**Product:** a folding four-rotor drone that sprays crops from a 20-litre tank.

**Who needs it, and why**
- Contract sprayers and rice growers, whose wet or sloping fields keep tractors out.
- We sell it under our own brand through farm-machinery dealers, who also repair it. Worn and broken parts must come off with ordinary tools.

**Volume and cost**
- 20,000 a year.
- Middle of the market: cost matters, but not ahead of safe flight.

**Flight**
- Carries 20 litres (20 kg).
- 32 kg with battery, 52 kg at take-off.
- Hovers for 7 minutes with a full tank.
- Takes off from a 3.5 m square pad.
- Follows the height of the crop and senses obstacles ahead and behind.

**Spraying**
- At least 10 litres a minute in total.
- Droplet size can be changed in flight, independently of flow.
- Even cover over a 4 m swath from 2.5 m above the crop.
- Reports how much liquid is left, also when the aircraft tilts.

**Handling**
- One person folds it without tools to fit a truck bed of 1.8 by 1.4 m.
- An arm must not fold in flight, and must not be able to look locked when it isn't.
- The battery is changed without tools in half a minute.
- The tank is filled from a can, and drains fully for cleaning.

**Environment**
- Air up to 45 °C, dust, sun, spray mist and washing down.
- Everything that the liquid touches withstands common pesticides and fertilisers.

**Open**
- Layout, materials, processes and suppliers.

# The design

**1. What a full tank asks of the rotors**

The brief allows 52 kg. My parts add up to 58 kg full, so I size for 58. Each rotor then lifts 58 × 9.81 / 4 = 142 N in hover. For gusts I want a peak thrust of nearly twice the weight, about 270 N a rotor. That peak sizes the arms and hinges.

**2. Rotors as large as folding allows**

Hover power falls as rotors grow. I choose 1,372 mm, on axes 1,428 mm apart along the aircraft and 1,660 mm across.
- Rotors of 1,100 mm would make shorter arms, but need about 1,372 / 1,100 = 1.25 times the power.
- The same layout scaled up to fill the pad would carry 1,580 mm rotors. Its arms would be about 165 mm longer, and it would fold to about 1.45 m against the 1.4 m allowed.

Each rotor sits directly on an outrunner motor. A gearbox would allow a smaller motor, but adds wear and oil in a dusty place. Hover takes 8.2 N m of a rated 9; 80 A gives 16 N m for seconds. The lower 6002 bearing is fixed and carries the lift, while the upper one slides on a wave spring.

Neighbouring rotors turn opposite ways. Each is canted 4° about its arm, which adds 142 × sin 4° × 1.1 m = 11 N m of yaw to the motor's own reaction.

The blades are carbon-filled nylon, up to 13 mm thick. Such a section can sink and void if moulded at once, so a spar is moulded first and the skin over it.

**3. Arms that fold past each other**

Front arms fold rearward and rear arms forward, each by 124°, until they lie along the body. On each side both tubes then lie about 283 mm from the centre line. With all hinges at one height they would collide. I set the rear arms 100 mm higher and lean the hinge pins by 7°, so that front arms dip and rear arms rise as they fold.

The arms are 50 mm carbon tubes with 1.5 mm walls. Where a tube leaves its hinge knuckle, 270 N × 668 mm = 180 N m over a section modulus of 2,690 mm³ gives 67 MPa. The knuckle bolt's holes, 16 mm farther in, raise the stress round them, so the joint must be tested at peak thrust.

At the hinge, 270 N × 735 mm over bushes 64.5 mm apart puts about 3.1 kN on each. On 10 × 7.5 mm that is 41 MPa, at peak thrust and with the pin at rest. That is high for sintered bronze, so the bushes are solid bronze, reamed once they are pressed in and then greased. They must be tested for wear and setting.

A lever latch wedges the knuckle against its stop and passes 4° over centre. A sprung catch then drops behind the lever, and a magnetic sensor reports the lock to the flight computer. It watches only the lever, which also shuts beside a folded arm; the knuckle needs one too, and the flight computer starts no motor until both report shut.

**4. A stepped frame round tank and battery**

Two box beams, 25 × 50 × 1.5 mm, are bent to take up the 100 mm step. A cast yoke in two halves closes each end and holds two hinges. Sleeves inside the beams keep the bolts from crushing them.

The tank drops between the beams 84 mm ahead of the middle, and the battery stands 136 mm behind it. Both lift straight out.

**5. Weighing, pumping and breaking up the liquid**

A float would misread in a tilted, sloshing tank. The tank therefore rests on two rails over load cells, whose reading must still be corrected for tilt and acceleration.

Each of two pumps is driven by magnets through a closed plastic plate, so neither needs a shaft seal.

Fixed nozzles tie droplet size to pressure, and so to flow. I use a spinning disc of 84 mm under each rear motor instead: disc speed sets the droplets and pump speed the flow. The heads stand about 1.65 m apart in the rotors' downwash, which spreads the spray.

**6. A battery emptied in six minutes**

Fourteen 13 Ah pouch cells give 52.2 V and 679 Wh. They stand 10 mm apart, with foil fins between them and slots in the case for air. A foam seal shuts the tabs and the board off from that air.

The connector's contacts float, and the pack stands on its own feet, so landing shocks bypass the contacts. One sprung toggle holds the pack down.

The motor controllers hang in finned cases under the arms, in the downwash. Supply leads run inside the tubes, with slack at the hinges.

**7. Legs and sensors**

Two bent 25 mm tubes stand on feet 560 mm apart across and 429 mm along. Their raised middles leave four separate contact points. A cross bar joins the rear legs and carries the rear radar. The other radar and two cameras sit in the nose.

**Making, at 20,000 a year**
- Yokes, knuckles, leg sockets, motor mounts, motor bases, bell caps and controller cases: die-cast A380, with thin drafted walls; machining is kept to the seats that locate something and to drilled and tapped holes.
- Beams, skids: 6061 tube, bent soft, then aged and drilled in a jig.
- Cross member, tank rails, load-cell brackets, latches: sawn from extrusions.
- Tank: blow-moulded HDPE, with a moulded collar fused on, since a blown neck is too rough for an O-ring.
- Covers in ASA, guards in nylon, battery case in PC-ABS, pump bodies in glass-filled PP: injection-moulded.
- Foam seals: die-cut.
- Bought: motor stators and magnet rings, carbon tubes, bearings, cells, radars, cameras, load cells, flow meter, valves and fittings.

**Assembly**
1. Bolt the sleeved beams to the cross member, then close the yokes round their ends.
2. Add leg sockets, battery tray, load cells and rails.
3. Fit skids, feet, cross bar and rear radar.
4. Fit the boards and antennas.
5. Build each arm with its motor, pin it to the yokes, then fit latch and catch.
6. Fit spray heads, controllers, leads and hoses; close guards and covers.
7. Lower the tank with its pumps, turn in four thumb screws, and connect the pumps' hoses and plugs.
8. Bolt on the propellers, drop in the battery and screw on its toggle.

**Service**
- The tank lifts out with its pumps, once four thumb screws, the pumps' plugs and their hoses are undone. A cock drains the sump before the strainer is taken out.
- Blades, guards, feet and whole arms are replaced with hand tools.
- The hinge pins come out with hand tools too, so that the bushes can be greased afresh; the wear test must show how often.

**Check against the brief**
- 20 litres: drawn to stand just below the filler's lip. Blown tanks vary, so their fill must be measured, and the mould made taller if they fall short.
- 32 and 52 kg: missed. It comes to about 38 and 58 kg, which leaves the motors 9% below their rated torque in hover. With the larger battery it is 40.5 and 60.5 kg, and 5%, which the motors must first prove in air of 45 °C: will the buyer accept that weight?
- 7 minutes: missed. The 5.8 kW at 52 kg becomes 5.8 × (58/52)^1.5 = 6.8 kW, and 679 Wh last 6 minutes with no reserve. It needs 20 Ah cells, which are thicker and narrow the air gaps, so their cooling must be tested: 7 minutes at 7.3 kW (60.5 kg) take 850 of 1,044 Wh.
- 3.5 m pad: met, at about 3.05 by 2.8 m over the rotor tips.
- Folded size: met, at about 1.5 by 1.1 m of the 1.8 by 1.4 m allowed, with the blades trailing.
- Folding by one person without tools: met, with a rule. If both front arms are folded first, the empty aircraft tips backward, so the operator folds one side at a time, front arm first. Rear feet set farther back, by a distance still to work out, must end this. Grease on the hinge bushes about halves the friction that keeps the arms folded, to 2.9 N m. Stator and magnets alone, 1.48 kg at 0.735 m, overcome that at 2.9 / (1.48 × 0.735) = 2.7 m/s² sideways, which a rough road exceeds. A strap or clip, closed by hand, must hold the arms there and be tested.
- Arm lock: missed. A lever shut beside a folded arm still reports a lock. A place for the knuckle's sensor and magnet, and a way for its lead, are still to be worked out. The hold of latch and catch under vibration and wear is to be tested.
- 10 litres a minute: about 12 expected, to be tested.
- Droplet size, swath, liquid reading, crop following and obstacle sensing: to be tested.
- Battery change without tools: met; the half minute is to be tested.
- Filling and draining: met for the tank, through a neck with a 99.6 mm bore and a cock at the lowest point. Pumps and hoses hold back a little liquid and must be flushed.
- Repair with ordinary tools: met for blades, guards, feet, covers and whole arms; missed for the battery's soldered cells, the motors' pressed bearings and the hinge bushes, which are pressed in and reamed. The battery is already exchanged whole; the motor must be too, with plugged leads. A worn bush goes with its yoke half, which unbolts and must be sold with its bushes already reamed.
- 45 °C, dust, sun, spray mist, washing and chemicals: to be tested, above all the nylon spray cups, acetal discs and polyurethane hoses that the liquid touches. Discs that suffer must become polypropylene, as must cups together with the feed rings welded to them. Hoses must become polyethylene, which is stiffer and must be tested in the bends at the hinges.
- Cost: not costed. Parts, tooling and assembly at 20,000 a year have to be priced before release.

**Trade-offs still open**
- Four motors at 16 N m and 2,180 rpm deliver 14.6 kW, which is 280 A even before losses, against 200 A of battery fuses. The full reserve is for moments only, and must be tested. Fuses, connector and cells must carry that peak with losses, or a gust may stop every motor. The model below still lacks the larger battery with its fuses and connector, the rear feet set back, the motor plugs, the knuckle sensors and the hold for folded arms. Release waits for these, for the costing and the risk assessment, and for every test named here.
- In damp glass-filled nylon, blade flutter is estimated to begin above 2,470 rpm, 13% over the peak speed. Aircraft practice asks 15 to 20%, so the blades are carbon-filled. A margin of 20% means 2,616 rpm and takes (2,616/2,470)² = 1.12 times the stiffness; carbon should give more. This must be tested with the blades damp and at 45 °C, when they are softest.
- A single cell can't be replaced, only the pack: will the buyer agree to that?
- There is no stop button on board; the radio link stops the motors. On the ground, the flight computer must also stop them when the link is lost. A risk assessment must settle whether that protects people beside the rotors, or a button has to be added.

design.py (build123d, millimetres) builds the pieces and their assembly, and ends with product, the parts list, where each made piece names the folder of its shop programs. Its other words: bodies: what moves as one, the first standing still; joins: how the copies of a body hold; joints: a tree, each at 0 in the pose drawn; stops: copies that meet at the end of a range; springs: their two ends; order: each copy with the way it comes from, and how far; show: about six seconds of the product at work; carries: the load of its use; yearly: how many are made in a year; spec: the ratings, loads, sizes and flows of such a product; drives: what moves each axis; tools: tool points with their payload; balances: it walks, flies, swims or balances; harnesses: wires and cables with their ends, holds and runs, cut to length. Part 1 of 4:

FILE: design.py
"""Folding four-rotor crop sprayer, 20 litres. +x is the aircraft's right, +y its nose; the feet stand on z = 0.


As drawn it weighs 58 kg full and takes 8.2 of the motors' rated 9 N m; at 16 N m the rotors lift 1.9 times that weight."""

from collections import namedtuple
from functools import cache
from math import asin, atan2, cos, degrees, hypot, radians, sin, tan

from build123d import *


CUT, KEEP = Mode.SUBTRACT, Mode.INTERSECT
X, Y, Z = Vector(1, 0, 0), Vector(0, 1, 0), Vector(0, 0, 1)


def polar(r, angle, at=(0, 0)):
    return at[0] + r * cos(radians(angle)), at[1] + r * sin(radians(angle))


def ring(r, count, start=0):
    return [polar(r, start + 360 * k / count) for k in range(count)]


def both(*spots):
    """Each spot and its twin on the other side of x = 0."""
    return [(s * x, y) for x, y in spots for s in (1, -1)]


def four(x, y, at=(0, 0)):
    return [(at[0] + u, at[1] + v) for u, v in both((x, y), (x, -y))]


def whole(half):
    """An outline from its right half. Corners are (x, y) or (x, y, radius)."""
    return [*half, *((-p[0], *p[1:]) for p in reversed(half))]


def rect(x0, x1, y0, y1, r=0):
    return [(x0, y0, r), (x1, y0, r), (x1, y1, r), (x0, y1, r)]


def oblong(w, h, r=0, at=(0, 0)):
    return rect(at[0] - w / 2, at[0] + w / 2, at[1] - h / 2, at[1] + h / 2, r)


def strip_between(a, b, width):
    side = (Vector(b) - Vector(a)).normalized().cross(Z) * (width / 2)
    return [tuple(Vector(p) + side * s)[:2] for p, s in ((a, 1), (b, 1), (b, -1), (a, -1))]


def cornered(w, h, a, b, x=0):
    """A room of w by h with a screw post of a by b left standing in each corner."""
    quarter = [(w / 2 - a, -h / 2, 1.8), (w / 2 - a, b - h / 2, 3.5), (w / 2, b - h / 2, 1.8)]
    return [(x + u, v, r) for u, v, r in whole(quarter + [(u, -v, r) for u, v, r in reversed(quarter)])]


Drilled = namedtuple("Drilled", "at along d depth tap tap_depth ream", defaults=(0, 0, 0))
PITCH = {3: 0.5, 4: 0.7, 5: 0.8, 6: 1.0, 8: 1.25}
CLEAR = {3: 3.4, 4: 4.5, 5: 5.5, 6: 6.6, 8: 8.5}


def tapped(at, along, m, length):
    return Drilled(Vector(at), Vector(along), m - PITCH[m], length + 3 * PITCH[m] + 0.3 * m, m, length)


# ---------------------------------------------------------------- axes
MOTOR_X, MOTOR_Y = 830, 714
FRONT_Z, REAR_Z = 568, 668  # arm centre lines: the rear arms fold over the front ones
ARM_LENGTH, ARM_ANGLE = 780, 34  # from the root's stop face to the rotor axis
MOTOR_CANT = 4  # about the arm, for yaw
HINGE_ROLL = 7  # front arms fold downward and rear arms upward
FOLD, LATCH_OPEN, BLADE_FOLD = 124, 90, 90
ROTOR_ANGLES = (157, 71, 92, 91)  # right front, left front, left rear, right rear
ROOT = polar(-ARM_LENGTH, ARM_ANGLE, (MOTOR_X, MOTOR_Y))
AT_ROOT = Pos(*ROOT) * Rot(0, 0, ARM_ANGLE)
PIN, LATCH_PIVOT = (45, -40), (8, 54)  # along and across the arm, from its root
DRAFT, PIN_DRAFT = 1.2, 0.6


def by_root(u, v):
    return tuple((AT_ROOT * Pos(u, v)).position)[:2]


# ---------------------------------------------------------------- frame
YOKE_HALF, CHEEK, YOKE_WALL = 40, 2.5, 1.6
YOKE_BACK, YOKE_FACE, YOKE_LEG = 222, 302, 172.5
BEAM_X, BEAM_W, BEAM_H, BEAM_WALL = 150, 25, 50, 1.5
BEAM_END, BEAM_SLOPE, BEAM_BEND = 252, 22, 200
SOCKET, SOCKET_TURN = (195, 248), 190
SOCKET_BOLTS = [polar(35, -50), (45.7, 0), polar(35, 50)]
SOCKET_FLANGE, SOCKET_HEIGHT, SOCKET_D, SOCKET_CROSS = 4, 48, 31, 28
AT_SOCKET = Pos(*SOCKET) * Rot(0, 0, SOCKET_TURN)
BEAM_BOLTS, BEAM_SLEEVE, SLEEVE_KNURL = (185, 240), 8, 8.1
YOKE_BOLTS = [(BEAM_X, y) for y in BEAM_BOLTS] + [tuple((AT_SOCKET * Pos(*p)).position)[:2] for p in SOCKET_BOLTS[::2]] + [(84, 262)]
DOWEL, DOWEL_D, DOWEL_L, DOWEL_SEAT, DOWEL_PRESS = YOKE_BOLTS[2], 8, 10, 6, 0.03  # a ring dowel round the bolt next to each hinge
DOWEL_SLOT, DOWEL_SLOT_W, DOWEL_FLOAT = (-DOWEL[0], DOWEL[1]), DOWEL_D + 0.08, 0.4  # the inner yoke's left seat is a slot, its width held within 0.02: it locates its dowel fore and aft only
BOARD_POSTS, POST_HEIGHT = both((50, 235), (50, 289)), 6
COVER_SCREWS = both((106, 288))
SENSOR = (168, 312)
YOKE_BOX = [(133, YOKE_BACK, 4), (133, YOKE_LEG, 4), (167, YOKE_LEG, 4), (167, 192, 6), (191, 210, 8), (*by_root(0, -30), 4), (*by_root(0, 29.2), 4)]
YOKE_PLATE = [(131.5, 220.5, 3), (131.5, 171, 5), (168.5, 171, 5), (168.5, 190, 6), (268, 256, 16), (254, 291, 16), (176, 334, 20), (139, 349, 7), (139, 303.5, 4)]
CATCH_EAR = rect(150, 175, 330, 350, 7.4)
YOKE_WINDOWS = [rect(*w, 4) for w in ((-20, 20, 228, 257), (-20, 20, 267, 296), (58, 114, 228, 252), (58, 97, 272, 296), (30, 54, 242, 257), (30, 54, 267, 282))]
STOP_STUD, STUD_END, BRACE, BRACE_NODE, BRACE_FOOT = 7, {1: 14, -1: 28}, 5, (198, 253), (172, 247)
CROSS_Y, CROSS_W, CROSS_H, CROSS_PORTS = -46, 27, 40, 12  # middle cross member

# ---------------------------------------------------------------- arm hinge
TUBE_D, TUBE_WALL, TUBE_START, TUBE_PAST = 50, 1.5, 50, 38
KNUCKLE_R, KNUCKLE_START, KNUCKLE_END, CHANNEL_R = 29, 0.3, 112, 23
LUG_R, LUG_HALF, LUG_PLAY, KNUCKLE_BOLT = 12, 28.5, 0.3, 96
PIN_D, PIN_PLAY, PIN_SEAT, PIN_HEAD, PIN_SHANK, PIN_THREAD = 10, 0.04, 36.5, (16, 5), 72, 17
BUSH_D, BUSH_FLANGE, BUSH_PRESS, PIN_WASHER, PIN_SPRINGS, PIN_SPACER = 13, (18, 1.5), 0.04, 3, 1.9, 46.7
LATCH_ROOM, LATCH_NOSE, OVER_CENTRE, LATCH_BACK, LATCH_HUB = 49, 6, 4, 6, 7.5
CAM_PIN, STRIKE, STRIKE_HEAD, STRIKE_SHANK = (8, 24), (7.5, 29.5, 3.5), (12, 2.5), 6
LATCH_CAM = (LATCH_PIVOT[1] - STRIKE[1] - STRIKE_HEAD[1] - CAM_PIN[0] / 2) / cos(radians(OVER_CENTRE))
CATCH_D, CATCH_PIN, CATCH_TIP, CATCH_LIFT = 8, 5, 16, 5.5
CATCH = (LATCH_PIVOT[0] + 15, LATCH_PIVOT[1] + LATCH_BACK + CATCH_PIN / 2 + 0.2)
ECCENTRIC_D, THROW, COLLAR_FLATS, COLLAR_H, WAVE_T = 10, 0.5, 13, 4, 0.5
LATCH_H = LATCH_ROOM - COLLAR_H - WAVE_T
LATCH_Z = (WAVE_T - COLLAR_H) / 2

# ---------------------------------------------------------------- arm tip: x outward from the rotor axis, z from the tube's centre
MOUNT_W, MOUNT_SPLIT, SADDLE_TOP, CRADLE_LOW, MOUNT_WALL = 76, 0.1, 40, -32, 2  # the halves meet before they can crush the tube
TUBE_PEGS, PEG_D, MOTOR_PEGS, MOTOR_PEG_D = both((18, 0)), 8, [(0, 29), (0, -29)], 5
MOUNT_SCREWS = four(30, 31)
GUARD_SCREWS = [(0, 14), (0, -18)]
GUARD_SIDE = [(-80, -73), (-4, -73), (98, -38), (98, 10), (60, 39.5), (-80, 39.5)]
GUARD_PLAN = [(-90, -40), (108, -40), (108, 22), (44, 64), (-34, 64), (-90, 44)]
GUARD_END = [(-40, -83), (38, -83), (64, -16), (64, 50), (-40, 50)]
GUARD_R, GUARD_WALL = 14, 1.8
ESC_X, ESC_L, ESC_W, ESC_FLOOR, ESC_FINS, ESC_WALL = -152, 140, 72, -59, -70, 1.8
ESC_BRIDGE, THERMAL_PAD, THERMAL_PAD_T = -6.5, (50, 46), 4  # the board squeezes the pad to 3
ESC_SCREWS, ESC_POSTS = four(65, 31, (ESC_X, 0)), four(27.5, 27, (ESC_BRIDGE, 0))
ESC_BOARD, ESC_BOARD_Z, PCB = (121, 65), -54.2, 1.6
ESC_MOUTH, SEAL_GRIP, SEAL_X = 51, 0.7, (-86, -84.5, -80.5)  # the lead seal's squeeze, and its back, shoulder and front
ARM_LEADS = {"A": (19, -37, 5.2), "B": (11, -37, 5.2), "C": (3, -37, 5.2), "minus": (-5, -37, 5.2), "plus": (-14, -37, 5.2), "can": (-12, -50.2, 2.4)}  # y, z and bore in the seal
HEAD_LEADS = {"disc": (-2, -50.2, 3.2), "coil": (8, -50.2, 2.4)}
BASE_D, BASE_PLATE, TOWER_D, TOWER_TOP = 118, 3.5, 40, 88
BEARING, BEARING_SEAT, FLOATING_SEAT, PRELOAD_H = (15, 32, 9), 31.98, 32.01, 1.5  # 6002 C3: the lower one is fixed and takes the lift, the upper one slides on a wave spring
SHAFT_END = SADDLE_TOP + 0.5  # short, so that the retainer clamps inner rings and spacer against the hub
STATOR_D, STATOR_H, STATOR_Z, SLOTS, POLES, AIR_GAP = 100, 33, 54, 36, 42, 0.5
BELL_D, BELL_BORE, BELL_LOW, BELL_TOP = 116, 109, 49, 90
RIM_D, RIM_LOW, CAP_TOP, CAP_WALL, HUB_TOP = 150, 84, 96, 2.4, 100
SHAFT_HEAD, SHAFT_PRESS, JOURNAL = (22, 3), 0.04, 15.01  # the journal is 15 m5
CLAMP_Z, CLAMP_T, CLAMP_POSTS = 104, 4, four(20, 20)
BLADE_PIVOT, ROOT_R, ROOT_H, SLEEVE_D, WASHER_T, BLADE_NIP = 45, 19, 14, 12, 1, 0.3
BLADE_Z = CLAMP_Z + CLAMP_T + WASHER_T + ROOT_H / 2
CLAMP_OUTLINE = whole([(26, -30, 12), (64, -15, 15), (64, 15, 15), (26, 30, 12)])
ROTOR_D, BLADE_LAND = 1372, 1
# Solid aerofoils, thickest at a quarter of the chord. In damp glass-filled nylon 1 N m would twist a blade by 2.3 degrees, and flutter begin above 2,470 rpm (3,100 dry); 16 N m turns it at 2,180, so the blades are carbon-filled.
BLADE_ROWS = [  # from the pivot: place, leading edge, trailing edge, thickness, pitch, rise
    (30, 17, -17, 13, 0, 0), (55, 20, -22, 12, 7, 0), (95, 29, -45, 10, 14, 2), (150, 36, -64, 9, 14, 4), (220, 35, -63, 8.5, 12, 8),
    (320, 30, -54, 7.5, 10, 13), (430, 24, -44, 5.8, 9, 20), (540, 17, -34, 3.4, 8, 28), (605, 11, -28, 2.2, 7, 32), (ROTOR_D / 2 - BLADE_PIVOT, 3, -24, 1.8, 7, 35)]
# The middle third of the thickness is moulded first, as a spar, and fuses with the skin: no wall is thick enough to void
SPAR_SPAN, SPAR_SHARE, SPAR_FRONT, SPAR_BACKS = (32.5, 500), 0.34, 0.06, (0.76, 0.76, 0.72, 0.7, 0.68, 0.62, 0.52, 0.4)  # front and backs are parts of the chord
SPAR_PEG, SPAR_PEGS = (6, 3), (0.2, 0.42)  # they centre it in the mould
SPAR_GATE, GATE_STUB = (6, 1.2), 0.1

# ---------------------------------------------------------------- spray head: z from the tube's centre
STALK_X, STALK_WALL, STALK_PORT, STALK_FLANGE = 6, 2, -46, 4.4
STALK_ROWS = [(-100, -17, 17, 17), (-124, -20, 23, 19), (-148, -24, 33, 22), (-172, -26, 42, 24), (-196, -27, 47, 25), (-220, -26, 48, 25), (-244, -24, 44, 24), (-268, -21, 32, 21)]  # z, inboard, outboard, half width
STALK_SCREWS, STALK_FLANGE_SCREWS = [(30, -232)], [(-STALK_X, 25), (-STALK_X, -25)]
CUP_TOP, CUP_STEP, CUP_LOW, CUP_BOLT, CUP_WALL, SPIGOT_D = -268.5, -296, -340, -281, 2.4, 40
SHROUD_D, DISC_D, DISC_Z, FEED_R = 88, 84, -358, 30
GALLERY_H, JETS, JET_D = 4, ring(17, 8, 22.5), 2.5
VALVE_D, VALVE_TOP, VALVE_LOW, VALVE_OUT, VALVE_SLANT = 30, -150, -236, (62, -200), 60

# ---------------------------------------------------------------- landing gear
SKID_D, SKID_WALL, SKID_BEND, SKID_SPLAY = 25, 1.2, 75, 8.5
FOOT_X, FOOT_D, FOOT_SPAN, ARCH, ARCH_RAMP = 280, 30, 30, 50, 33
SKID_ENDS = {1: (203, 14, 168, FRONT_Z), -1: (226, 23, 184, REAR_Z)}  # front and rear: foot's y, shin's lean, knee's height, yoke's level
LEG_DROP, TUBE_PLAY, FOOT_PEG = 62, 0.25, 3.6
BAR_D, BAR_Z, BAR_GAP, TEE_WALL, TEE_BOLT = 20, 266, 16, 3, 34
DRUM_D, DRUM_L, DRUM, HANGER_W = 132, 162, (-318, 183), 16
DRUM_SCREWS = ring(17, 3, 60)

# ---------------------------------------------------------------- covers: z from their seam
COVER_WALL, WELL_D = 2, 10
NOSE_PLAN = whole([(126, 208), (126, 388), (94, 492)])
NOSE_TOP = ([(198, -60), (505, -60), (505, 12), (440, 72), (270, 130), (238, 130), (198, 58)], whole([(136, -60), (136, 42), (80, 140)]), 16)  # side view, front view, blend
NOSE_LOW = ([(198, 60), (198, -84), (232, -126), (428, -126), (478, -96), (504, 60)], whole([(133, 60), (116, -136)]), 14)
RADAR_Y, RADAR_D, RADAR_SEAT, RADAR_H = 340, 110, 146, 136
RADAR_SCREWS = ring(36, 4, 45)
CAMERA_W, CAMERA_H, CAMERA_SCREWS = 150, 30, both((58, 458))
PILOT_CAMERA, AERIALS = (0, 388), both((92, 352))
TAIL_Z, TAIL_H = REAR_Z - YOKE_HALF, 118
TAIL_PLAN = whole([(118, -366), (138, -346), (138, -214)])
TAIL_TOP = ([(-376, -60), (-204, -60), (-204, TAIL_H), (-340, TAIL_H), (-376, 40)], whole([(148, -60), (148, 92), (116, 130)]), 12)
TAIL_LOW = ([(-376, 60), (-376, -26), (-262, -88), (-204, -88), (-204, 60)], whole([(148, 60), (148, -20), (116, -98)]), 12)
TAIL_RIBS = [(18 * k, 4.4) for k in range(-4, 5)] + both((98, 14))  # place and width: fine ribs between two broad bands
RADAR_GROMMET, TAIL_HOLE = (-60, -243), 25  # the plugs pass the hole before its split grommet goes in
ARM_PLUG_Y = {1: -238, -1: -264}
SIDE_SEAL_X, SIDE_SEAL_T, SIDE_SEAL_END, SIDE_LEAD_Z, ANTENNA_LEAD_Y = 122, 6, -286, 721, -277.5

# ---------------------------------------------------------------- battery: z from the floor
PACK_Y, PACK_W, PACK_L, PACK_LOW, PACK_RIM, PACK_WALL = -136, 258, 148, 511, 752, 2.5
PACK_LID = whole([(64, -130, 8), (72, -77, 6), (142, -77, 12), (142, 77, 12)])
PACK_SCREWS = four(134.5, 56) + both((52, -119))
LID_H, HANDLE_SPAN, BUTTON, PLUG_Y, TOGGLE_Y = 20, 120, (110, 61), -108, -292
SOCKET_MOUTH = (64, 24)  # 2 mm round the battery's plug
CELLS, CELL, CELL_TAB, PAD_T = 14, (6, 134, 231), 26, 10
FIN_H, FIN_T, FIN_PITCH, FIN_WALLS, FIN_L = 10, 0.1, 10, 22, 130  # air passes both faces of every cell
VENT_SLOT, VENT_ROWS, EDGE_PAD_T = (6, 52), (556, 620, 684), 6
TOGGLE_PEG, TOGGLE_PEG_D, TOGGLE_OPEN, TOGGLE_T = 16, 4, 90, 3.8
CELL_PITCH, TAB_SLOT = CELL[0] + FIN_H, (1, 24.6)
CELL_X = [(k - (CELLS - 1) / 2) * CELL_PITCH for k in range(CELLS)]
TRAY_T, TRAY_BEND, TRAY_Z, TRAY_TOP, TRAY_L = 2, 3, 506, 680, 136
TRAY_BOLTS = [(-88, 660), (-146, 668)]
TRAY_SIDE = [(TRAY_L / 2, TRAY_TOP, 10), (-24, TRAY_TOP, 8), (-24, 618, 10), (-TRAY_L / 2, 580, 10)]
TRAY_WINDOW, TRAY_HOLES = [(-46, 534, 8), (46, 534, 8), (46, 630, 8), (2, 630, 8), (-2, 604, 8), (-46, 568, 8)], both((62, -18))
METER_Y, METER_SCREWS = -96, both((36, 0))

# ---------------------------------------------------------------- tank and pumps
TANK_Y, TANK_TURN, TANK_R, TANK_WALL = 84, 140, 26, 2.2  # its mould parts on the diagonal through the filler
TANK_WELL = [(376, 30), (388, 126), (690, 131)]  # height and half diagonal, inside the blend
TANK_HEAD = [(654, 119), (690, 166), (770, 166), (805, 136), (812, 8)]
TANK_FLUTES, FLUTE_R = [(160, 38), (160, -38), (48, 144), (48, -144)], 40
FILLER, FILLER_RISE, FILLER_D = (237, 767), 33, 104  # 20 litres stand below the filler's lip
OUTLET_D, OUTLET_Z = 56, 330
LUG_T, LUG_BELOW, LUG_SPAN, CAP_TURN, CAP_PLAY = 2.5, 6, 60, 90, 0.6
COLLAR_PILOT, COLLAR_SEAL, COLLAR_FLANGE, COLLAR_LOW, COLLAR_STEP, COLLAR_TOP = 61, 65, 68, 326, 334, 337.3  # a fork coupling with a radial O-ring
FORK_WIRE, OUTLET_CORD, OUTLET_GLAND = 3, 2.5, 3.1
VENT_STEM, VENT_HOLES = 5, ring(8.5, 6)
CAP_D, CAP_H = 132, 26
PUMP_Z, VOLUTE_Z, VOLUTE_TOP, VOLUTE_D, PLATE_T = 304, 55, 64, 58, 3
PUMP_SCREWS = four(22, 22)
SCALE_Z, SCALE_HOLES = 636, (20, 35)  # load cells
BRACKET_BOLTS = [(102, 586), (126, 586)]
RAIL_L, RAIL_H, RAIL_WALL = 110, 21, 3
TANK_SCREW_Y, TANK_SCREW_Z, TANK_BOSS_D, TANK_BOSS_T = 42, 702, 10, 2
HOSE_D, HOSE_BORE, PORT_D = 12, 8, 7


# ================================================================ features
def blended(points, radii, closed=True):
    """A line through points in space, each corner rounded to its radius."""
    corners = []
    for k, (p, r) in enumerate(zip(points, radii)):
        if r:
            a, b = (points[k - 1] - p).normalized(), (points[(k + 1) % len(points)] - p).normalized()
            half = radians(a.get_angle(b)) / 2
            corners.append((p + a * (r / tan(half)), p + (a + b).normalized() * (r / sin(half) - r), p + b * (r / tan(half))))
        else:
            corners.append((p,))
    edges = []
    for here, onward in zip(corners, corners[1:] + corners[:1] * closed):
        if len(here) == 3:
            edges.append(Edge.make_three_point_arc(*here))
        if (onward[0] - here[-1]).length > 1e-6:
            edges.append(Edge.make_line(here[-1], onward[0]))
    return Wire(edges)


def sketch(points, z=0, on=Plane.XY):
    return Face(blended([on.from_local_coords((p[0], p[1], z)) for p in points], [p[2] if len(p) > 2 else 0 for p in points]))


def inset(points, by):
    """The same outline, moved inward."""
    flat = [Vector(p[0], p[1]) for p in points]
    hand = 1 if sum(a.cross(b).Z for a, b in zip(flat, flat[1:] + flat[:1])) > 0 else -1
    out = []
    for k, p in enumerate(flat):
        a, b = (p - flat[k - 1]).normalized(), (flat[(k + 1) % len(flat)] - p).normalized()
        q = p + Z.cross(a + b) * (hand * by / (1 + a.dot(b)))
        r = points[k][2] if len(points[k]) > 2 else 0
        out.append((q.X, q.Y, r and max(r - by * (1 if hand * a.cross(b).Z > 0 else -1), 0.2)))
    return out


def lean(height, draft=DRAFT):
    return abs(height) * tan(radians(draft))


def ruled(sections):
    """A solid with straight flanks from section to section."""
    skin = Solid.make_loft([section.outer_wire() for section in sections], ruled=True).faces()
    straight = lambda face: all(abs(e.length - (e @ 1 - e @ 0).length) < 1e-6 for e in face.edges())
    return Solid(Shell([Face(Wire([Edge.make_line(e @ 0, e @ 1) for e in face.edges()])) if straight(face) else face for face in skin]))


def prism(points, z0, z1, draft=0, on=Plane.XY):
    """An outline at z0 drawn out to z1, narrowing by the draft."""
    if draft:
        return ruled([sketch(points, z0, on), sketch(inset(points, lean(z1 - z0, draft)), z1, on)])
    return Solid.extrude(sketch(points, z0, on), on.z_dir * (z1 - z0))


def rod(spot, d, z0, z1, draft=0, on=Plane.XY):
    """A round of diameter d at z0 drawn out to z1, narrowing by the draft."""
    foot = Plane(on.from_local_coords((*spot, z0)), on.x_dir, on.z_dir * (z1 - z0))
    if draft:
        return Solid.make_cone(d / 2, d / 2 - lean(z1 - z0, draft), abs(z1 - z0), foot)
    return Solid.make_cylinder(d / 2, abs(z1 - z0), foot)


def pad(points, z0, z1, draft=0, on=Plane.XY, mode=Mode.ADD):
    add(prism(points, z0, z1, draft, on), mode=mode)


def boss(spots, d, z0, z1, draft=0, on=Plane.XY, mode=Mode.ADD):
    add([rod(p, d, z0, z1, draft, on) for p in spots], mode=mode)


def spin(profile, on=Plane.XY, mode=Mode.ADD):
    """Revolves (radius, height) corners about the plane's normal."""
    revolve(sketch(profile, on=Plane(on.origin, on.x_dir, -on.y_dir)), Axis(on.origin, on.z_dir), mode=mode)


def drill(holes):
    """Drilled holes with their points; threads stand at the major diameter."""
    for h in holes:
        r, wide = (h.ream or h.d) / 2, (h.tap or h.ream or h.d) / 2
        step = [(wide, h.tap_depth), (r, h.tap_depth)] if h.tap else []
        spin([(0, 0), (wide, 0), *step, (r, h.depth - 0.6 * r), (0, h.depth)], Plane(h.at, z_dir=h.along), CUT)


def swollen(core, r):
    return core.solid().offset_3d([], r, kind=Kind.ARC)


def carved(plan, side, front, r, way, wall=0, draft=1.5):
    """A cover's body from its three views, all edges blended to r, on one side (way) of its seam at z = 0. With wall: the room inside."""
    core = prism(inset(plan, r - lean(20, draft)), -20 * way, 160 * way, draft)
    core = (core & prism(inset(side, r), -600, 600, on=Plane.YZ)).solid() & prism(inset(front, r), -600, 600, on=Plane.XZ)
    return swollen(core, r - wall).cut(prism(oblong(1200, 1200), 0, -60 * way)).solid()


def mirrored(part, about=Plane.XY):
    with BuildPart() as twin:
        mirror(part, about)
    return twin.part


ORIGIN = [(0, 0)]


# ================================================================ frame
AT_PIN = AT_ROOT * Rot(HINGE_ROLL, 0, 0) * Pos(*PIN)


def pin_point(z):
    return (AT_PIN * Pos(0, 0, z)).position


def fold_stud(way):
    """Where the lug's edge lies with the arm folded, at the height where it first meets an upright stud."""
    z = way * (CHANNEL_R + 0.6 if way > 0 else LUG_HALF - LUG_PLAY / 2)
    edge = LUG_R - lean(abs(z) - CHANNEL_R)
    return (AT_PIN * Rot(0, 0, -FOLD) * Pos(18, -edge - STOP_STUD / 2, z)).position


@cache
def yoke_casting(way):
    """Half of an end frame: a ribbed box between two hinge cheeks. Its open side lies on z = 0."""
    face, under, end = way * YOKE_HALF, way * (YOKE_HALF - CHEEK), STUD_END[way]
    hub, stud = tuple(pin_point(way * 33))[:2], fold_stud(way)
    latch_stud = (AT_ROOT * Pos(*LATCH_PIVOT) * Pos(THROW, 0) * Rot(0, 0, LATCH_OPEN) * Pos(13, LATCH_BACK + STOP_STUD / 2, LATCH_Z + way * LATCH_H / 2)).position
    box = [(0, YOKE_BACK), *YOKE_BOX, (0, YOKE_BOX[-1][1])]
    with BuildPart() as yoke:
        pad(whole(YOKE_BOX), 0, under, -PIN_DRAFT)
        pad(inset(whole(YOKE_BOX), YOKE_WALL), 0, under, 1, mode=CUT)
        pad(whole(YOKE_PLATE), under, face)
        for x in (25, 120):
            pad(rect(x - 1.4, x + 1.4, YOKE_BACK + 1, box[-1][1] - 1), under, way * 16, DRAFT)
        pad(rect(-120, 120, 260.6, 263.4), under, way * 20, DRAFT)
        for y, span in zip(BEAM_BOLTS, ((134, 166), (120, 173))):
            for s in (1, -1):
                pad(rect(*span, y + s * 3, y + s * 5), way * BEAM_H / 2, under, -DRAFT)  # these bear on both webs of the beam
        boss(YOKE_BOLTS[:2], 11, way * BEAM_H / 2, under, -DRAFT)
        boss(YOKE_BOLTS[2:], 11, 0, under, -DRAFT)
        boss([by_root(*LATCH_PIVOT)], 14.5, way * LATCH_ROOM / 2, under, -DRAFT)
        if way > 0:
            pad(CATCH_EAR, under, face)
            boss([by_root(*CATCH)], 13, LATCH_ROOM / 2, under, -DRAFT)
            boss([by_root(*CATCH)], 6.5, face, LATCH_ROOM / 2, -PIN_DRAFT, mode=CUT)
        boss(BOARD_POSTS, 7, face + way * POST_HEIGHT, face, -2)
        boss(COVER_SCREWS, 8, under - way * 5, under, -2)
        for p, z in ((stud, way * end), (latch_stud, latch_stud.Z - way * 5)):
            boss([(p.X, p.Y)], STOP_STUD + 2 * lean(under - p.Z), under, z, DRAFT)
        # hinge seat, square to the leaning pin
        inside = lambda z: prism(oblong(180, 180), -way * 20, way * z, on=Plane(AT_PIN))
        brace = lambda a, b, z: prism(strip_between(a, b, BRACE), under, way * z, DRAFT)
        add(rod(hub, 28, under, way * 18, 2).cut(inside(LUG_HALF + BUSH_FLANGE[1])))
        # braces carry the seat and the stops through the box's wall to its bolts
        for a, b in (((stud.X, stud.Y), BRACE_NODE), (BRACE_NODE, BRACE_FOOT), YOKE_BOLTS[2:4]):
            add(brace(a, b, end + 1))
        boss([BRACE_NODE], 8, under, way * end, DRAFT)
        add(brace(by_root(*LATCH_PIVOT), (latch_stud.X, latch_stud.Y), LATCH_ROOM / 2 + 0.6))
        if way > 0:
            for a, b in ((polar(3, -90, hub), (170, 262)), (polar(10, -70, hub), (stud.X, stud.Y)), (polar(8, 90, hub), YOKE_BOLTS[2])):
                add(brace(a, b, 18).cut(inside(LUG_HALF + BUSH_FLANGE[1])))
        boss([hub], 27, face, face + way * 3, 2)
        add(rod(hub, 22, face + way * 3, way * 18, 2).cut(inside(PIN_SEAT)), mode=CUT)
        for window in YOKE_WINDOWS:
            pad(window, under, face, -2, mode=CUT)
        boss(YOKE_BOLTS, CLEAR[5], face, 0, -PIN_DRAFT, mode=CUT)
        boss([by_root(*LATCH_PIVOT)], 5, face, way * LATCH_ROOM / 2, -PIN_DRAFT, mode=CUT)
        if way < 0:
            boss([SENSOR], CLEAR[3], face, under, mode=CUT)
        split(bisect_by=Plane.YZ)
        add(beam_notch(way), mode=CUT)
        mirror(about=Plane.YZ)
    return yoke.part


def beam_notch(way):
    return prism(oblong(BEAM_W + 0.2, 14, at=(BEAM_X, YOKE_LEG)), way * BEAM_H / 2, 0, -DRAFT)


def yoke_holes(way):
    face, start, along = way * YOKE_HALF, pin_point(way * PIN_SEAT), (pin_point(0) - pin_point(way))
    holes = [Drilled(Vector(s * start.X, start.Y, start.Z), Vector(s * along.X, along.Y, along.Z), BUSH_D - 0.3, 12, ream=BUSH_D) for s in (1, -1)]
    holes += [Drilled(Vector(*p, face), Z * -way, 6.1, 19) for p in both(by_root(*LATCH_PIVOT))]
    holes += [Drilled(Vector(*p, 0), Z * way, DOWEL_D - 0.3, DOWEL_SEAT, ream=DOWEL_D) for p in both(DOWEL) if way < 0 or p != DOWEL_SLOT]
    holes += [Drilled(Vector(*p, face), -Z, CATCH_D - 0.3, 20, ream=CATCH_D) for p in both(by_root(*CATCH)) if way > 0]
    holes += [tapped((*p, face + way * POST_HEIGHT), Z * -way, 3, 10) for p in BOARD_POSTS]
    return holes + [tapped((*p, face), Z * -way, 4, 10) for p in COVER_SCREWS]


def make_yoke(way):
    with BuildPart() as yoke:
        add(yoke_casting(way))
        drill(yoke_holes(way))
        boss(both(DOWEL), DOWEL_D, 0, way * DOWEL_SEAT, mode=CUT)
        if way > 0:
            with BuildSketch(), Locations(DOWEL_SLOT):
                SlotCenterToCenter(2 * DOWEL_FLOAT, DOWEL_SLOT_W)
            extrude(amount=DOWEL_SEAT, mode=CUT)
    return yoke.part


def make_inner_yoke():
    return make_yoke(1)


def make_outer_yoke():
    return make_yoke(-1)


BEAM_KNEE = (REAR_Z - FRONT_Z) / 2 / tan(radians(BEAM_SLOPE))
BEAM_PATH = [Vector(0, BEAM_END, FRONT_Z), Vector(0, BEAM_KNEE, FRONT_Z), Vector(0, -BEAM_KNEE, REAR_Z), Vector(0, -BEAM_END, REAR_Z)]


def beam_z(y):
    return (FRONT_Z + REAR_Z) / 2 - y * tan(radians(BEAM_SLOPE))


CROSS_BOLTS = [(CROSS_Y, beam_z(CROSS_Y) + s * CROSS_PORTS) for s in (1, -1)]
BEAM_HOLES = [Drilled(Vector(0, s * y, z + BEAM_H / 2), -Z, BEAM_SLEEVE, BEAM_H + 4) for s, z in ((1, FRONT_Z), (-1, REAR_Z)) for y in BEAM_BOLTS]
BEAM_SLEEVES = CROSS_BOLTS + TRAY_BOLTS + BRACKET_BOLTS
BEAM_HOLES += [Drilled(Vector(BEAM_W / 2, *p), -X, BEAM_SLEEVE, BEAM_W + 4) for p in BEAM_SLEEVES]


def make_side_beam():
    with BuildPart() as beam:
        with BuildSketch(Plane(BEAM_PATH[0], X, -Y)):
            RectangleRounded(BEAM_W, BEAM_H, 3)
            RectangleRounded(BEAM_W - 2 * BEAM_WALL, BEAM_H - 2 * BEAM_WALL, 3 - BEAM_WALL, mode=CUT)
        sweep(path=blended(BEAM_PATH, (0, BEAM_BEND, BEAM_BEND, 0), closed=False))
        drill(BEAM_HOLES)
    return beam.part


CROSS_HALF = BEAM_X - BEAM_W / 2
CROSS_HOLES = [tapped((s * CROSS_HALF, 0, z), X * -s, 5, 13) for s in (1, -1) for z in (CROSS_PORTS, -CROSS_PORTS)]
CROSS_VOID = whole([(4.2, -7.8, 3), (4.2, -18.6, 1), (12.1, -18.6, 1.6), (12.1, 18.6, 1.6), (4.2, 18.6, 1), (4.2, 7.8, 3)])


def make_cross_member():
    with BuildPart() as member:
        pad(oblong(CROSS_W, CROSS_H, 3), -CROSS_HALF, CROSS_HALF, on=Plane.YZ)
        pad(CROSS_VOID, -CROSS_HALF, CROSS_HALF, on=Plane.YZ, mode=CUT)
        drill(CROSS_HOLES)
    return member.part


# ================================================================ arm hinge
KNUCKLE_BORE = TUBE_D + 0.2  # room for the glue
KNUCKLE_HOLES = [Drilled(Vector(*PIN, LUG_HALF), -Z, PIN_D - 0.3, 2 * LUG_HALF + 5, ream=PIN_D), Drilled(Vector(KNUCKLE_BOLT, 0, KNUCKLE_R + 1), -Z, CLEAR[5], 2 * KNUCKLE_R + 5)]
STRIKE_SEATS = {s: Rot(-s * HINGE_ROLL, 0, 0) * Pos(*STRIKE[:2], -s * STRIKE[2]) * Rot(-90, 0, 0) for s in (1, -1)}  # one for a right arm, one for a left
STRIKE_RIDGE = STRIKE[1] / cos(radians(HINGE_ROLL))
KNUCKLE_HOLES += [Drilled(seat.position, -Plane(seat).z_dir, STRIKE_SHANK - 0.2, 10.5, ream=STRIKE_SHANK) for seat in STRIKE_SEATS.values()]
LUG = [(8, -2), (PIN[0] - LUG_R, -30, 10), (PIN[0] - LUG_R, PIN[1] - LUG_R, LUG_R), (68, PIN[1] - LUG_R, 4), (90, -2)]


def knuckle_gap(x0, x1):
    """The room between the lugs, through which cable and hose leave the arm."""
    wide = CHANNEL_R + lean(100, PIN_DRAFT)
    return prism([(0, -CHANNEL_R), (0, CHANNEL_R), (-100, wide), (-100, -wide)], x0, x1, on=Plane.YZ)


@cache
def knuckle_casting():
    with BuildPart() as knuckle:
        for way in (1, -1):
            pad(LUG, way * CHANNEL_R, way * (LUG_HALF - LUG_PLAY / 2), DRAFT)
        add(knuckle_gap(0, KNUCKLE_END), mode=CUT)
        spin([(0, KNUCKLE_START), (KNUCKLE_R, KNUCKLE_START), (KNUCKLE_R, KNUCKLE_END - 6), (KNUCKLE_R - 1.5, KNUCKLE_END), (0, KNUCKLE_END)], Plane.YZ)
        for way in (1, -1):
            boss([(KNUCKLE_BOLT, 0)], 12, way * (KNUCKLE_R + 1), way * 26, -10)
            pad(rect(1, 15, 21, STRIKE_RIDGE), 0, way * 14, HINGE_ROLL)  # square to the latch
        pad(rect(15, 43, 27, STRIKE_RIDGE), 0, 1.3)  # land for the gate
        boss(ORIGIN, 2 * CHANNEL_R + 1.6, 0, TUBE_START, PIN_DRAFT, Plane.YZ, CUT)
        add(knuckle_gap(0, TUBE_START - 4), mode=CUT)
        boss(ORIGIN, KNUCKLE_BORE - 0.5, KNUCKLE_END, TUBE_START, PIN_DRAFT, Plane.YZ, CUT)
    return knuckle.part


def make_knuckle():
    with BuildPart() as knuckle:
        add(knuckle_casting())
        r = KNUCKLE_BORE / 2
        spin([(0, TUBE_START), (r, TUBE_START), (r, KNUCKLE_END - 0.6), (r + 0.6, KNUCKLE_END), (0, KNUCKLE_END)], Plane.YZ, CUT)
        drill(KNUCKLE_HOLES)
    return knuckle.part


def make_hinge_pin():
    r, (head_d, head_h), end = (PIN_D - PIN_PLAY) / 2, PIN_HEAD, -PIN_SHANK - PIN_THREAD
    with BuildPart() as pin:
        spin([(0, end), (3.3, end), (4, end + 0.7), (4, -PIN_SHANK), (r - 0.5, -PIN_SHANK), (r, 0.5 - PIN_SHANK), (r, 0), (head_d / 2, 0), (head_d / 2, head_h - 0.8), (head_d / 2 - 0.8, head_h), (0, head_h)])
        with BuildSketch(Plane.XY.offset(head_h)):
            RegularPolygon(3, 6, major_radius=False)
        extrude(amount=-3.5, mode=CUT)
    return pin.part


CAM_CENTRE = polar(LATCH_CAM, -90 - OVER_CENTRE)
LATCH_REACH = KNUCKLE_R - LATCH_PIVOT[1]


def make_arm_latch():
    """Its nose holds a hardened pin, which wedges the knuckle against its stop face by a flat hardened strike: 1,330 N at most on an 11 mm line, 1,050 MPa.
    Shut, its paddle lies on the knuckle, 4 degrees past centre; the safety catch drops behind it and lets it back by less than one."""
    with BuildPart() as latch:
        with BuildSketch():
            Circle(LATCH_HUB)
            with Locations(CAM_CENTRE):
                Circle(LATCH_NOSE)
            add(sketch(strip_between((0, 0), CAM_CENTRE, 5)))
            add(sketch([(0, 2), (17, 2, 6), (52, LATCH_REACH, 10), (66, LATCH_REACH, 10), (80, -16, 1), (78.3, -13.5, 1), (65, LATCH_REACH + 3, 7), (53, LATCH_REACH + 3, 7), (18.5, LATCH_BACK, 9), (0, LATCH_BACK)]))
            Circle(ECCENTRIC_D / 2 + 0.1, mode=CUT)
            with Locations(CAM_CENTRE):
                Circle(CAM_PIN[0] / 2 + 0.025, mode=CUT)
                add(sketch(rect(-8, 8, -8, -2.4)), mode=CUT)
        extrude(amount=LATCH_H / 2, both=True)
    return latch.part


ECCENTRIC_HOLES = [Drilled(Vector(-THROW, 0, s * LATCH_ROOM / 2), Z * -s, 6.1, LATCH_ROOM / 2 + 3) for s in (1, -1)]


def make_latch_eccentric():
    """The latch's pivot. A spanner turns it until the cam bites, 0.5 mm either way; the latch bolt then clamps it between the cheeks."""
    top = LATCH_ROOM / 2
    with BuildPart() as sleeve:
        boss(ORIGIN, ECCENTRIC_D, -top, top)
        pad(ring(COLLAR_FLATS / 2 / cos(radians(30)), 6), top - COLLAR_H, top)
        boss([(-THROW, 0)], ECCENTRIC_HOLES[0].d, -top, top, mode=CUT)
    return sleeve.part


def arm_twist(side, fore):
    """The knuckle's roll about the tube, from the motor's axis."""
    return side * (HINGE_ROLL - fore * MOTOR_CANT)


def make_arm_tube(side, fore):
    """Roll-wrapped carbon tube, drilled for its own arm: the holes for the knuckle's bolt and the saddle's pegs set the motor's cant and place."""
    with BuildPart() as tube:
        boss(ORIGIN, TUBE_D, TUBE_START - ARM_LENGTH, TUBE_PAST, on=Plane.YZ)
        boss(ORIGIN, TUBE_D - 2 * TUBE_WALL, TUBE_START - ARM_LENGTH, TUBE_PAST, on=Plane.YZ, mode=CUT)
        boss([(KNUCKLE_BOLT - ARM_LENGTH, 0)], CLEAR[5], -TUBE_D, TUBE_D, on=Plane.XY.rotated((arm_twist(side, fore), 0, 0)), mode=CUT)
        boss(TUBE_PEGS, PEG_D + 0.1, 0, TUBE_D, mode=CUT)
        if fore < 0:
            boss([(STALK_X - 4, 0)], 30, 0, -TUBE_D, mode=CUT)  # the hose goes down into the spray head
    return tube.part


# ================================================================ arm tip
MOUNT = oblong(MOUNT_W, MOUNT_W, 8)


def mount_half(back):
    """Half of the tube clamp, cored out from its back; a web across it takes the screws of the guard."""
    way = 1 if back > 0 else -1
    pad(MOUNT, back, way * MOUNT_SPLIT, DRAFT)
    room = MOUNT_W - 2 * MOUNT_WALL
    pocket = prism(cornered(room, room, 11, 10), back, way * 4, 2).cut(rod((0, 0), TUBE_D + 2 * MOUNT_WALL, -50, 50, on=Plane.YZ))
    pocket = pocket.cut(*(prism(rect(-4, 4, s * 19, s * 45, 2), back, 0, -PIN_DRAFT) for s in (1, -1)))
    add(pocket, mode=CUT)
    boss(ORIGIN, TUBE_D, -50, 50, on=Plane.YZ, mode=CUT)
    boss(MOUNT_SCREWS, CLEAR[5], back, 0, -PIN_DRAFT, mode=CUT)


def mount_side(z):
    return MOUNT_W / 2 - lean((SADDLE_TOP if z > 0 else CRADLE_LOW) - z)


def guard_holes(z):
    return [tapped((0, s * (mount_side(z) + 0.1), z), Y * -s, 3, 8) for s in (1, -1)]


SADDLE_HOLES = guard_holes(GUARD_SCREWS[0][1])
CRADLE_HOLES = guard_holes(GUARD_SCREWS[1][1]) + [tapped((0, y, CRADLE_LOW), Z, 4, 9) for _, y in STALK_FLANGE_SCREWS]


@cache
def saddle_casting():
    with BuildPart() as saddle:
        mount_half(SADDLE_TOP)
        boss(TUBE_PEGS, PEG_D + 0.1, TUBE_D / 2 + 1, TUBE_D / 2 - 2, 3)
        boss(MOTOR_PEGS, MOTOR_PEG_D, SADDLE_TOP, SADDLE_TOP + 3, 5)
    return saddle.part


def make_motor_saddle():
    with BuildPart() as saddle:
        add(saddle_casting())
        drill(SADDLE_HOLES)
    return saddle.part


ESC_OUTLINE = oblong(ESC_L, ESC_W, 6, (ESC_X, 0))
ESC_LID = 2


@cache
def cradle_casting():
    """The lower half of the clamp; its tail is the lid of the motor controller."""
    with BuildPart() as cradle:
        mount_half(CRADLE_LOW)
        pad(ESC_OUTLINE, CRADLE_LOW, CRADLE_LOW + ESC_LID, 2)
        pad(rect(ESC_X + ESC_L / 2 - 2, 1.5 - MOUNT_W / 2, -26, 26), CRADLE_LOW, CRADLE_LOW + ESC_LID, 2)
        for s in (1, -1):
            pad(rect(ESC_X - ESC_L / 2 + 4, 1.8 - MOUNT_W / 2, s * 20.4, s * 22.8), CRADLE_LOW + ESC_LID, -18, 2)
        boss([(STALK_X, 0)], 28, CRADLE_LOW, -15, -2, mode=CUT)
        boss(ESC_SCREWS, CLEAR[3], CRADLE_LOW, CRADLE_LOW + ESC_LID, -2, mode=CUT)
    return cradle.part


def make_motor_cradle():
    with BuildPart() as cradle:
        add(cradle_casting())
        drill(CRADLE_HOLES)
    return cradle.part


ESC_BOARD_SCREWS = [(ESC_X + x, y) for x, y in ESC_POSTS]
ESC_HOLES = [tapped((*p, CRADLE_LOW), -Z, 3, 8) for p in ESC_SCREWS] + [tapped((*p, ESC_BOARD_Z), -Z, 3, 5.5) for p in ESC_BOARD_SCREWS]


def esc_mouth():
    return prism(oblong(12, ESC_MOUTH, at=(ESC_X + ESC_L / 2, 0)), ESC_BOARD_Z, CRADLE_LOW, -DRAFT)


@cache
def esc_casting():
    with BuildPart() as case:
        pad(ESC_OUTLINE, CRADLE_LOW, ESC_FLOOR, DRAFT)
        pad(cornered(ESC_L - 2 * ESC_WALL, ESC_W - 2 * ESC_WALL, 6.4, 6.4, ESC_X), CRADLE_LOW, ESC_FLOOR + ESC_WALL, 1.5, mode=CUT)
        boss(ESC_BOARD_SCREWS, 6.5, ESC_BOARD_Z, ESC_FLOOR + ESC_WALL, -2)
        boss(ESC_BOARD_SCREWS, 6.5, ESC_FLOOR, ESC_FLOOR - 5, 2)
        nest, floor = inset(oblong(*THERMAL_PAD, at=(ESC_X + ESC_BRIDGE, 0)), -0.05), ESC_FLOOR + ESC_WALL
        add(prism(inset(nest, -1.5), floor, floor + 1.2, 3).cut(prism(nest, floor, floor + 1.2, -3)))
        add([prism(oblong(ESC_L - 8, 2.4, 0.8, (ESC_X, 7.7 * k)), ESC_FLOOR, ESC_FINS, 2) for k in range(-4, 5)])
        add(esc_mouth(), mode=CUT)
    return case.part


def make_controller_case():
    with BuildPart() as case:
        add(esc_casting())
        drill(ESC_HOLES)
    return case.part


def lead_seal(leads):
    """Plugs the controller's mouth, tight all round, and grips each lead in a bore of its own."""
    back, shoulder, front = SEAL_X
    half, top = ESC_MOUTH / 2 + SEAL_GRIP, CRADLE_LOW + SEAL_GRIP
    with BuildPart() as seal:
        pad(rect(-half - 2, half + 2, ESC_BOARD_Z - 2, top), back, shoulder, on=Plane.YZ)
        pad(whole([(half, ESC_BOARD_Z - SEAL_GRIP), (half + lean(top - ESC_BOARD_Z), top)]), shoulder, front, on=Plane.YZ)
        for y, z, d in leads.values():
            boss([(y, z)], d, back, front, on=Plane.YZ, mode=CUT)
    return seal.part


def make_front_lead_seal():
    return lead_seal(ARM_LEADS)


def make_rear_lead_seal():
    return lead_seal(ARM_LEADS | HEAD_LEADS)


def guard_openings():
    """For the saddle and the motor leads, for the controller's mouth, for the tube, and for the spray stalk (a drain on the front arms)."""
    return [prism(oblong(MOUNT_W + 3, 14, at=(0, 40)), 0, 39, DRAFT) + prism(oblong(50, 14, at=(0, 40)), 0, 46, DRAFT),
            prism(rect(-90, -70, -57, -14), 0, 28, DRAFT) + rod((0, 0), TUBE_D + 1, -89, -71, on=Plane.YZ),
            rod((STALK_X, 0), 36, 55, 85, on=Plane.XZ)]


@cache
def make_right_guard():
    """Drawn lying on its seam: y is the aircraft's up."""
    with BuildPart() as guard:
        add(carved(GUARD_SIDE, [p[::-1] for p in GUARD_END], GUARD_PLAN, GUARD_R, 1))
        room = carved(GUARD_SIDE, [p[::-1] for p in GUARD_END], GUARD_PLAN, GUARD_R, 1, GUARD_WALL)
        add(room.cut(*(rod(p, 10.6, mount_side(p[1]) + 0.1, 70, -DRAFT) for p in GUARD_SCREWS)), mode=CUT)
        for p in GUARD_SCREWS:
            boss([p], 7, MOUNT_W / 2 + 2, 70, -DRAFT, mode=CUT)
        boss(GUARD_SCREWS, CLEAR[3], 30, 45, mode=CUT)
        for opening in guard_openings():
            add(opening, mode=CUT)
    return guard.part


def make_left_guard():
    return mirrored(make_right_guard())


# ================================================================ motor and rotor
BASE_HOLES = [tapped((*p, SADDLE_TOP), Z, 5, 11) for p in MOUNT_SCREWS]
LEAD_WINDOW = (-14, 42)
LEAD_SLOT = oblong(20, 9, 4, LEAD_WINDOW)
STOCK = 0.5  # left on the faces that are turned

def base_body(stock):
    low, deck, seat, middle = SADDLE_TOP, SADDLE_TOP + BASE_PLATE, BEARING_SEAT / 2 - stock, (SADDLE_TOP + TOWER_TOP) / 2
    slope, lead, tower = 0.4 * stock, 0.4, TOWER_D / 2 + 0.6 * stock
    bore, floor = FLOATING_SEAT / 2 - stock, TOWER_TOP - BEARING[2] - PRELOAD_H + stock
    spin([(seat + lead, low), (BASE_D / 2, low), (BASE_D / 2 - 0.3, low + 7), (BASE_D / 2 - 2.3, low + 7), (BASE_D / 2 - 2.6, deck, 1), (22.3, deck, 1.5), (22, STATOR_Z + stock),
          (tower + 2 * slope, STATOR_Z + stock), (tower, TOWER_TOP - lead), (tower - lead, TOWER_TOP), (bore + lead, TOWER_TOP), (bore, TOWER_TOP - lead),
          (bore - slope, floor), (14.6, floor), (14.2, middle),
          (14.6, low + BEARING[2] - stock), (seat - slope, low + BEARING[2] - stock), (seat, low + lead)])
    pad(rect(-5, 5, -BASE_D / 2, 1 - BASE_D / 2), low, low + 2.9)  # land for the gate
    boss(MOUNT_SCREWS, 10, deck, low + 9, 2)
    with PolarLocations(0, 4, 46):
        pad(rect(21, 40, -1.5, 1.5), deck, low + 8, 2)
    pad(LEAD_SLOT, low, deck, -3, mode=CUT)
    boss(MOTOR_PEGS, MOTOR_PEG_D + 0.2, low, deck, -3, mode=CUT)
    boss([polar(47, a) for a in (-18, 0, 18, 162, 180, 198, 255, 270, 285)], 8, low, deck, -3, mode=CUT)


def base_casting():
    with BuildPart() as base:
        base_body(STOCK)
    return base.part


def make_motor_base():
    with BuildPart() as base:
        base_body(0)
        drill(BASE_HOLES)
    return base.part


CAP_HOLES = [tapped((*p, CLAMP_Z), -Z, 6, 13) for p in CLAMP_POSTS]
SPIGOT_LOW = BELL_TOP - 2.6


def cap_body(stock):
    """The top of the bell: a vented disc whose ribs and rim draw air through the windings."""
    under, spigot, rim, bore = CAP_TOP - CAP_WALL, BELL_BORE / 2 + stock, RIM_D / 2, BEARING[0] / 2 - stock
    spin([(bore, TOWER_TOP), (10.2, TOWER_TOP), (12, under, 1), (51, under, 1), (51.4, SPIGOT_LOW), (spigot, SPIGOT_LOW), (spigot + 0.2 * stock, BELL_TOP - stock), (56.6, BELL_TOP - stock),
          (56.8, under, 1), (rim - 5, under, 2), (rim - 2.3, under - 3, 2), (rim - 2, RIM_LOW), (rim, RIM_LOW), (rim - 0.3, CAP_TOP - 4.4, 3), (rim - 4, CAP_TOP, 3),
          (12.3, CAP_TOP, 1), (12, HUB_TOP), (bore - 0.6 * stock, HUB_TOP)])
    pad(rect(rim - 1, rim, -6.5, 6.5), RIM_LOW, RIM_LOW + 2.9)  # land for the gate
    boss(CLAMP_POSTS, 12, CLAMP_Z, CAP_TOP, -3)
    with PolarLocations(0, 4, 45):
        pad(rect(11, 24, -2, 2), CAP_TOP, HUB_TOP - 0.5, 3)
    with PolarLocations(0, 12, 15):
        pad(rect(11, 51.5, -1.3, 1.3), under, under - 2.6, 3)
        pad(rect(59.5, rim - 1.4, -1.1, 1.1), under - 1.6, RIM_LOW + 1, 2)
        pad(rect(59.5, rim - 3, -1.1, 1.1), under - 1.6, under, -2)
    with PolarLocations(0, 12):
        pad([(37, -5, 2.5), (48.5, -8, 2.5), (48.5, 8, 2.5), (37, 5, 2.5)], under, CAP_TOP, -3, mode=CUT)


def cap_casting():
    with BuildPart() as cap:
        cap_body(STOCK)
        boss(CLAMP_POSTS, 4.2, CLAMP_Z, CAP_TOP - 1, 2, mode=CUT)
    return cap.part


def make_bell_cap():
    with BuildPart() as cap:
        cap_body(0)
        drill(CAP_HOLES)
    return cap.part


SHAFT_HOLE = tapped((0, 0, SHAFT_END), Z, 6, 12)


def make_motor_shaft():
    r, tight, head, top = JOURNAL / 2, (BEARING[0] + SHAFT_PRESS) / 2, SHAFT_HEAD[0] / 2, HUB_TOP + SHAFT_HEAD[1]
    with BuildPart() as shaft:
        spin([(0, SHAFT_END), (r - 0.5, SHAFT_END), (r, SHAFT_END + 0.5), (r, TOWER_TOP), (tight, TOWER_TOP + 0.5), (tight, HUB_TOP), (head, HUB_TOP), (head, top), (0, top)])
        drill([SHAFT_HOLE])
    return shaft.part


CLAMP_HOLES = CLAMP_POSTS + both((BLADE_PIVOT, 0))
CLAMP_HOLE_D, CLAMP_EYE = 6.2, 24


def make_blade_clamp():
    with BuildPart() as clamp:
        pad(CLAMP_OUTLINE, 0, CLAMP_T)
        boss(CLAMP_HOLES, CLAMP_HOLE_D, 0, CLAMP_T, mode=CUT)
        boss(ORIGIN, CLAMP_EYE, 0, CLAMP_T, mode=CUT)
    return clamp.part


BLADE_WASHER = (SLEEVE_D + 0.2, 2 * ROOT_R - 2)


def make_blade_washer():
    return make_ring(*BLADE_WASHER, WASHER_T)


def blade_point(row, t, side=0):
    """A point of a section, t of the chord behind the leading edge, on its back (1), its face (-1) or its mean line."""
    x, lead, trail, thick, pitch, rise = row
    y, camber = lead + (trail - lead) * t, 0.16 * (lead - trail) * t * (1 - t) * min(pitch / 7, 1)
    half = BLADE_LAND / 2 + (thick - BLADE_LAND) * 1.54 * t ** 0.5 * (1 - t) ** 1.5
    return Vector(x, y, rise + y * tan(radians(pitch)) + camber + side * half)


def aerofoil(back, face, steps):
    return Face(Wire([Edge.make_spline(back, parameters=steps), Edge.make_line(back[-1], face[-1]), Edge.make_spline(face, parameters=steps), Edge.make_line(face[0], back[0])]))


def blade_section(row):
    back, face = ([blade_point(row, t, side) for t in (0, 0.03, 0.12, 0.3, 0.55, 0.8, 1)] for side in (1, -1))
    return aerofoil(back, face, [0, 0.05, 0.14, 0.32, 0.56, 0.8, 1])


@cache
def blade_outside():
    root = [(-ROOT_R, -ROOT_R, ROOT_R - 0.5), (32, -ROOT_R, 1), (32, ROOT_R, 1), (-ROOT_R, ROOT_R, ROOT_R - 0.5)]
    with BuildPart() as blade:
        for way in (1, -1):
            pad(root, 0, way * ROOT_H / 2, DRAFT)
            pad(inset(root, 3.4), way * ROOT_H / 2, way * 1.8, 2, mode=CUT)
            boss(ORIGIN, SLEEVE_D + 7, way * ROOT_H / 2, 0, -2)
            pad(rect(8, 30, -1.4, 1.4), way * ROOT_H / 2, 0, -2)
        boss(ORIGIN, SLEEVE_D + 0.2, -ROOT_H, ROOT_H, mode=CUT)
        loft([blade_section(row) for row in BLADE_ROWS])
    return blade.part


def spar_section(row, end):
    steps = [0, 0.2, 0.55, 1]
    back, face = ([blade_point(row, SPAR_FRONT + (end - SPAR_FRONT) * t, side * SPAR_SHARE) for t in steps] for side in (1, -1))
    return aerofoil(back, face, steps)


@cache
def spar_room():
    """The spar, with its pegs drawn out past the skin."""
    with BuildPart() as spar:
        loft([spar_section(row, end) for row, end in zip(BLADE_ROWS, SPAR_BACKS)], ruled=True)
        pad(rect(*SPAR_SPAN, -80, 80), -60, 60, mode=KEEP)
        with Locations(*(blade_point(row, t) for row in BLADE_ROWS[2:7] for t in SPAR_PEGS)):
            for way in (1, -1):
                pad(oblong(*SPAR_PEG), 0, way * 7, 5)
    return spar.part


@cache
def make_ccw_spar():
    with BuildPart() as spar:
        add(spar_room())
        add(blade_outside(), mode=KEEP)
    return spar.part


def make_cw_spar():
    return mirrored(make_ccw_spar(), Plane.XZ)


def spar_stub():
    """What is left of the spar's gate; the skin closes over it."""
    return prism(rect(SPAR_SPAN[0] - GATE_STUB, SPAR_SPAN[0] + 1, -SPAR_GATE[0] / 2, SPAR_GATE[0] / 2), 0, SPAR_GATE[1])


@cache
def make_ccw_blade():
    with BuildPart() as blade:
        add(blade_outside())
        add(spar_room(), mode=CUT)
        add(spar_stub(), mode=CUT)
    return blade.part


def make_cw_blade():
    return mirrored(make_ccw_blade(), Plane.XZ)


# ================================================================ spray head
NECK_D = 2 * STALK_ROWS[0][3]
SPIGOT_END = CUP_STEP + 4
VALVE_WAY = Vector(cos(radians(VALVE_SLANT)), 0, -sin(radians(VALVE_SLANT)))
VALVE_BEND = Vector(VALVE_OUT[0], 0, VALVE_OUT[1]) - VALVE_WAY * 24


def stalk_body(wall):
    sections = [Wire.make_ellipse((x1 - x0) / 2 - wall + 0.6, half - wall + 0.5, Plane(((x0 + x1) / 2, z, 0), X, -Y)) for z, x0, x1, half in STALK_ROWS]
    return Solid.make_loft(sections)


def stalk_ports():
    """For the valve's outlet and for the wires."""
    return [rod((VALVE_BEND.Z, 0), 13, 30, 70, on=Plane.YZ), rod((STALK_PORT, 0), 8, -10, -30, on=Plane.YZ)]


@cache
def make_right_stalk():
    """Drawn lying on its seam: y is the aircraft's up."""
    top, low = STALK_ROWS[0][0], STALK_ROWS[-1][0]
    with BuildPart() as stalk:
        add(stalk_body(0))
        boss(ORIGIN, NECK_D, -CRADLE_LOW, -top, on=Plane.XZ)
        boss(ORIGIN, SPIGOT_D, -low, -SPIGOT_END, on=Plane.XZ)
        room = stalk_body(STALK_WALL) & prism(rect(-60, 60, low + STALK_WALL, top - STALK_WALL), -40, 40)
        add(room.solid().cut(*(rod(p, 12.6, 3, 30, -DRAFT) for p in STALK_SCREWS)), mode=CUT)
        split(bisect_by=Plane.XY)
        pad(rect(-22, 19, CRADLE_LOW - STALK_FLANGE, CRADLE_LOW), 0, 30, PIN_DRAFT)
        boss(ORIGIN, NECK_D - 2 * STALK_WALL, -CRADLE_LOW - 1, STALK_WALL - top, on=Plane.XZ, mode=CUT)
        boss(ORIGIN, SPIGOT_D - 2 * STALK_WALL, -low - STALK_WALL, -SPIGOT_END, on=Plane.XZ, mode=CUT)
        pad(oblong(CLEAR[4], 12, at=(-STALK_X, CRADLE_LOW)), STALK_FLANGE_SCREWS[0][1] - CLEAR[4] / 2, 31, -DRAFT, mode=CUT)
        boss(STALK_SCREWS, 9, 5, 30, -DRAFT, mode=CUT)
        boss(STALK_SCREWS, CLEAR[3], 0, 5, mode=CUT)
        boss([(0, CUP_BOLT)], CLEAR[4], 0, 30, mode=CUT)
        add(stalk_ports(), mode=CUT)
    return stalk.part


def make_left_stalk():
    return mirrored(make_right_stalk())


DISC_MOTOR_SCREWS, CUP_FLOOR, CUP_EAR = ring(10, 3, 60), CUP_LOW + CUP_WALL, 26
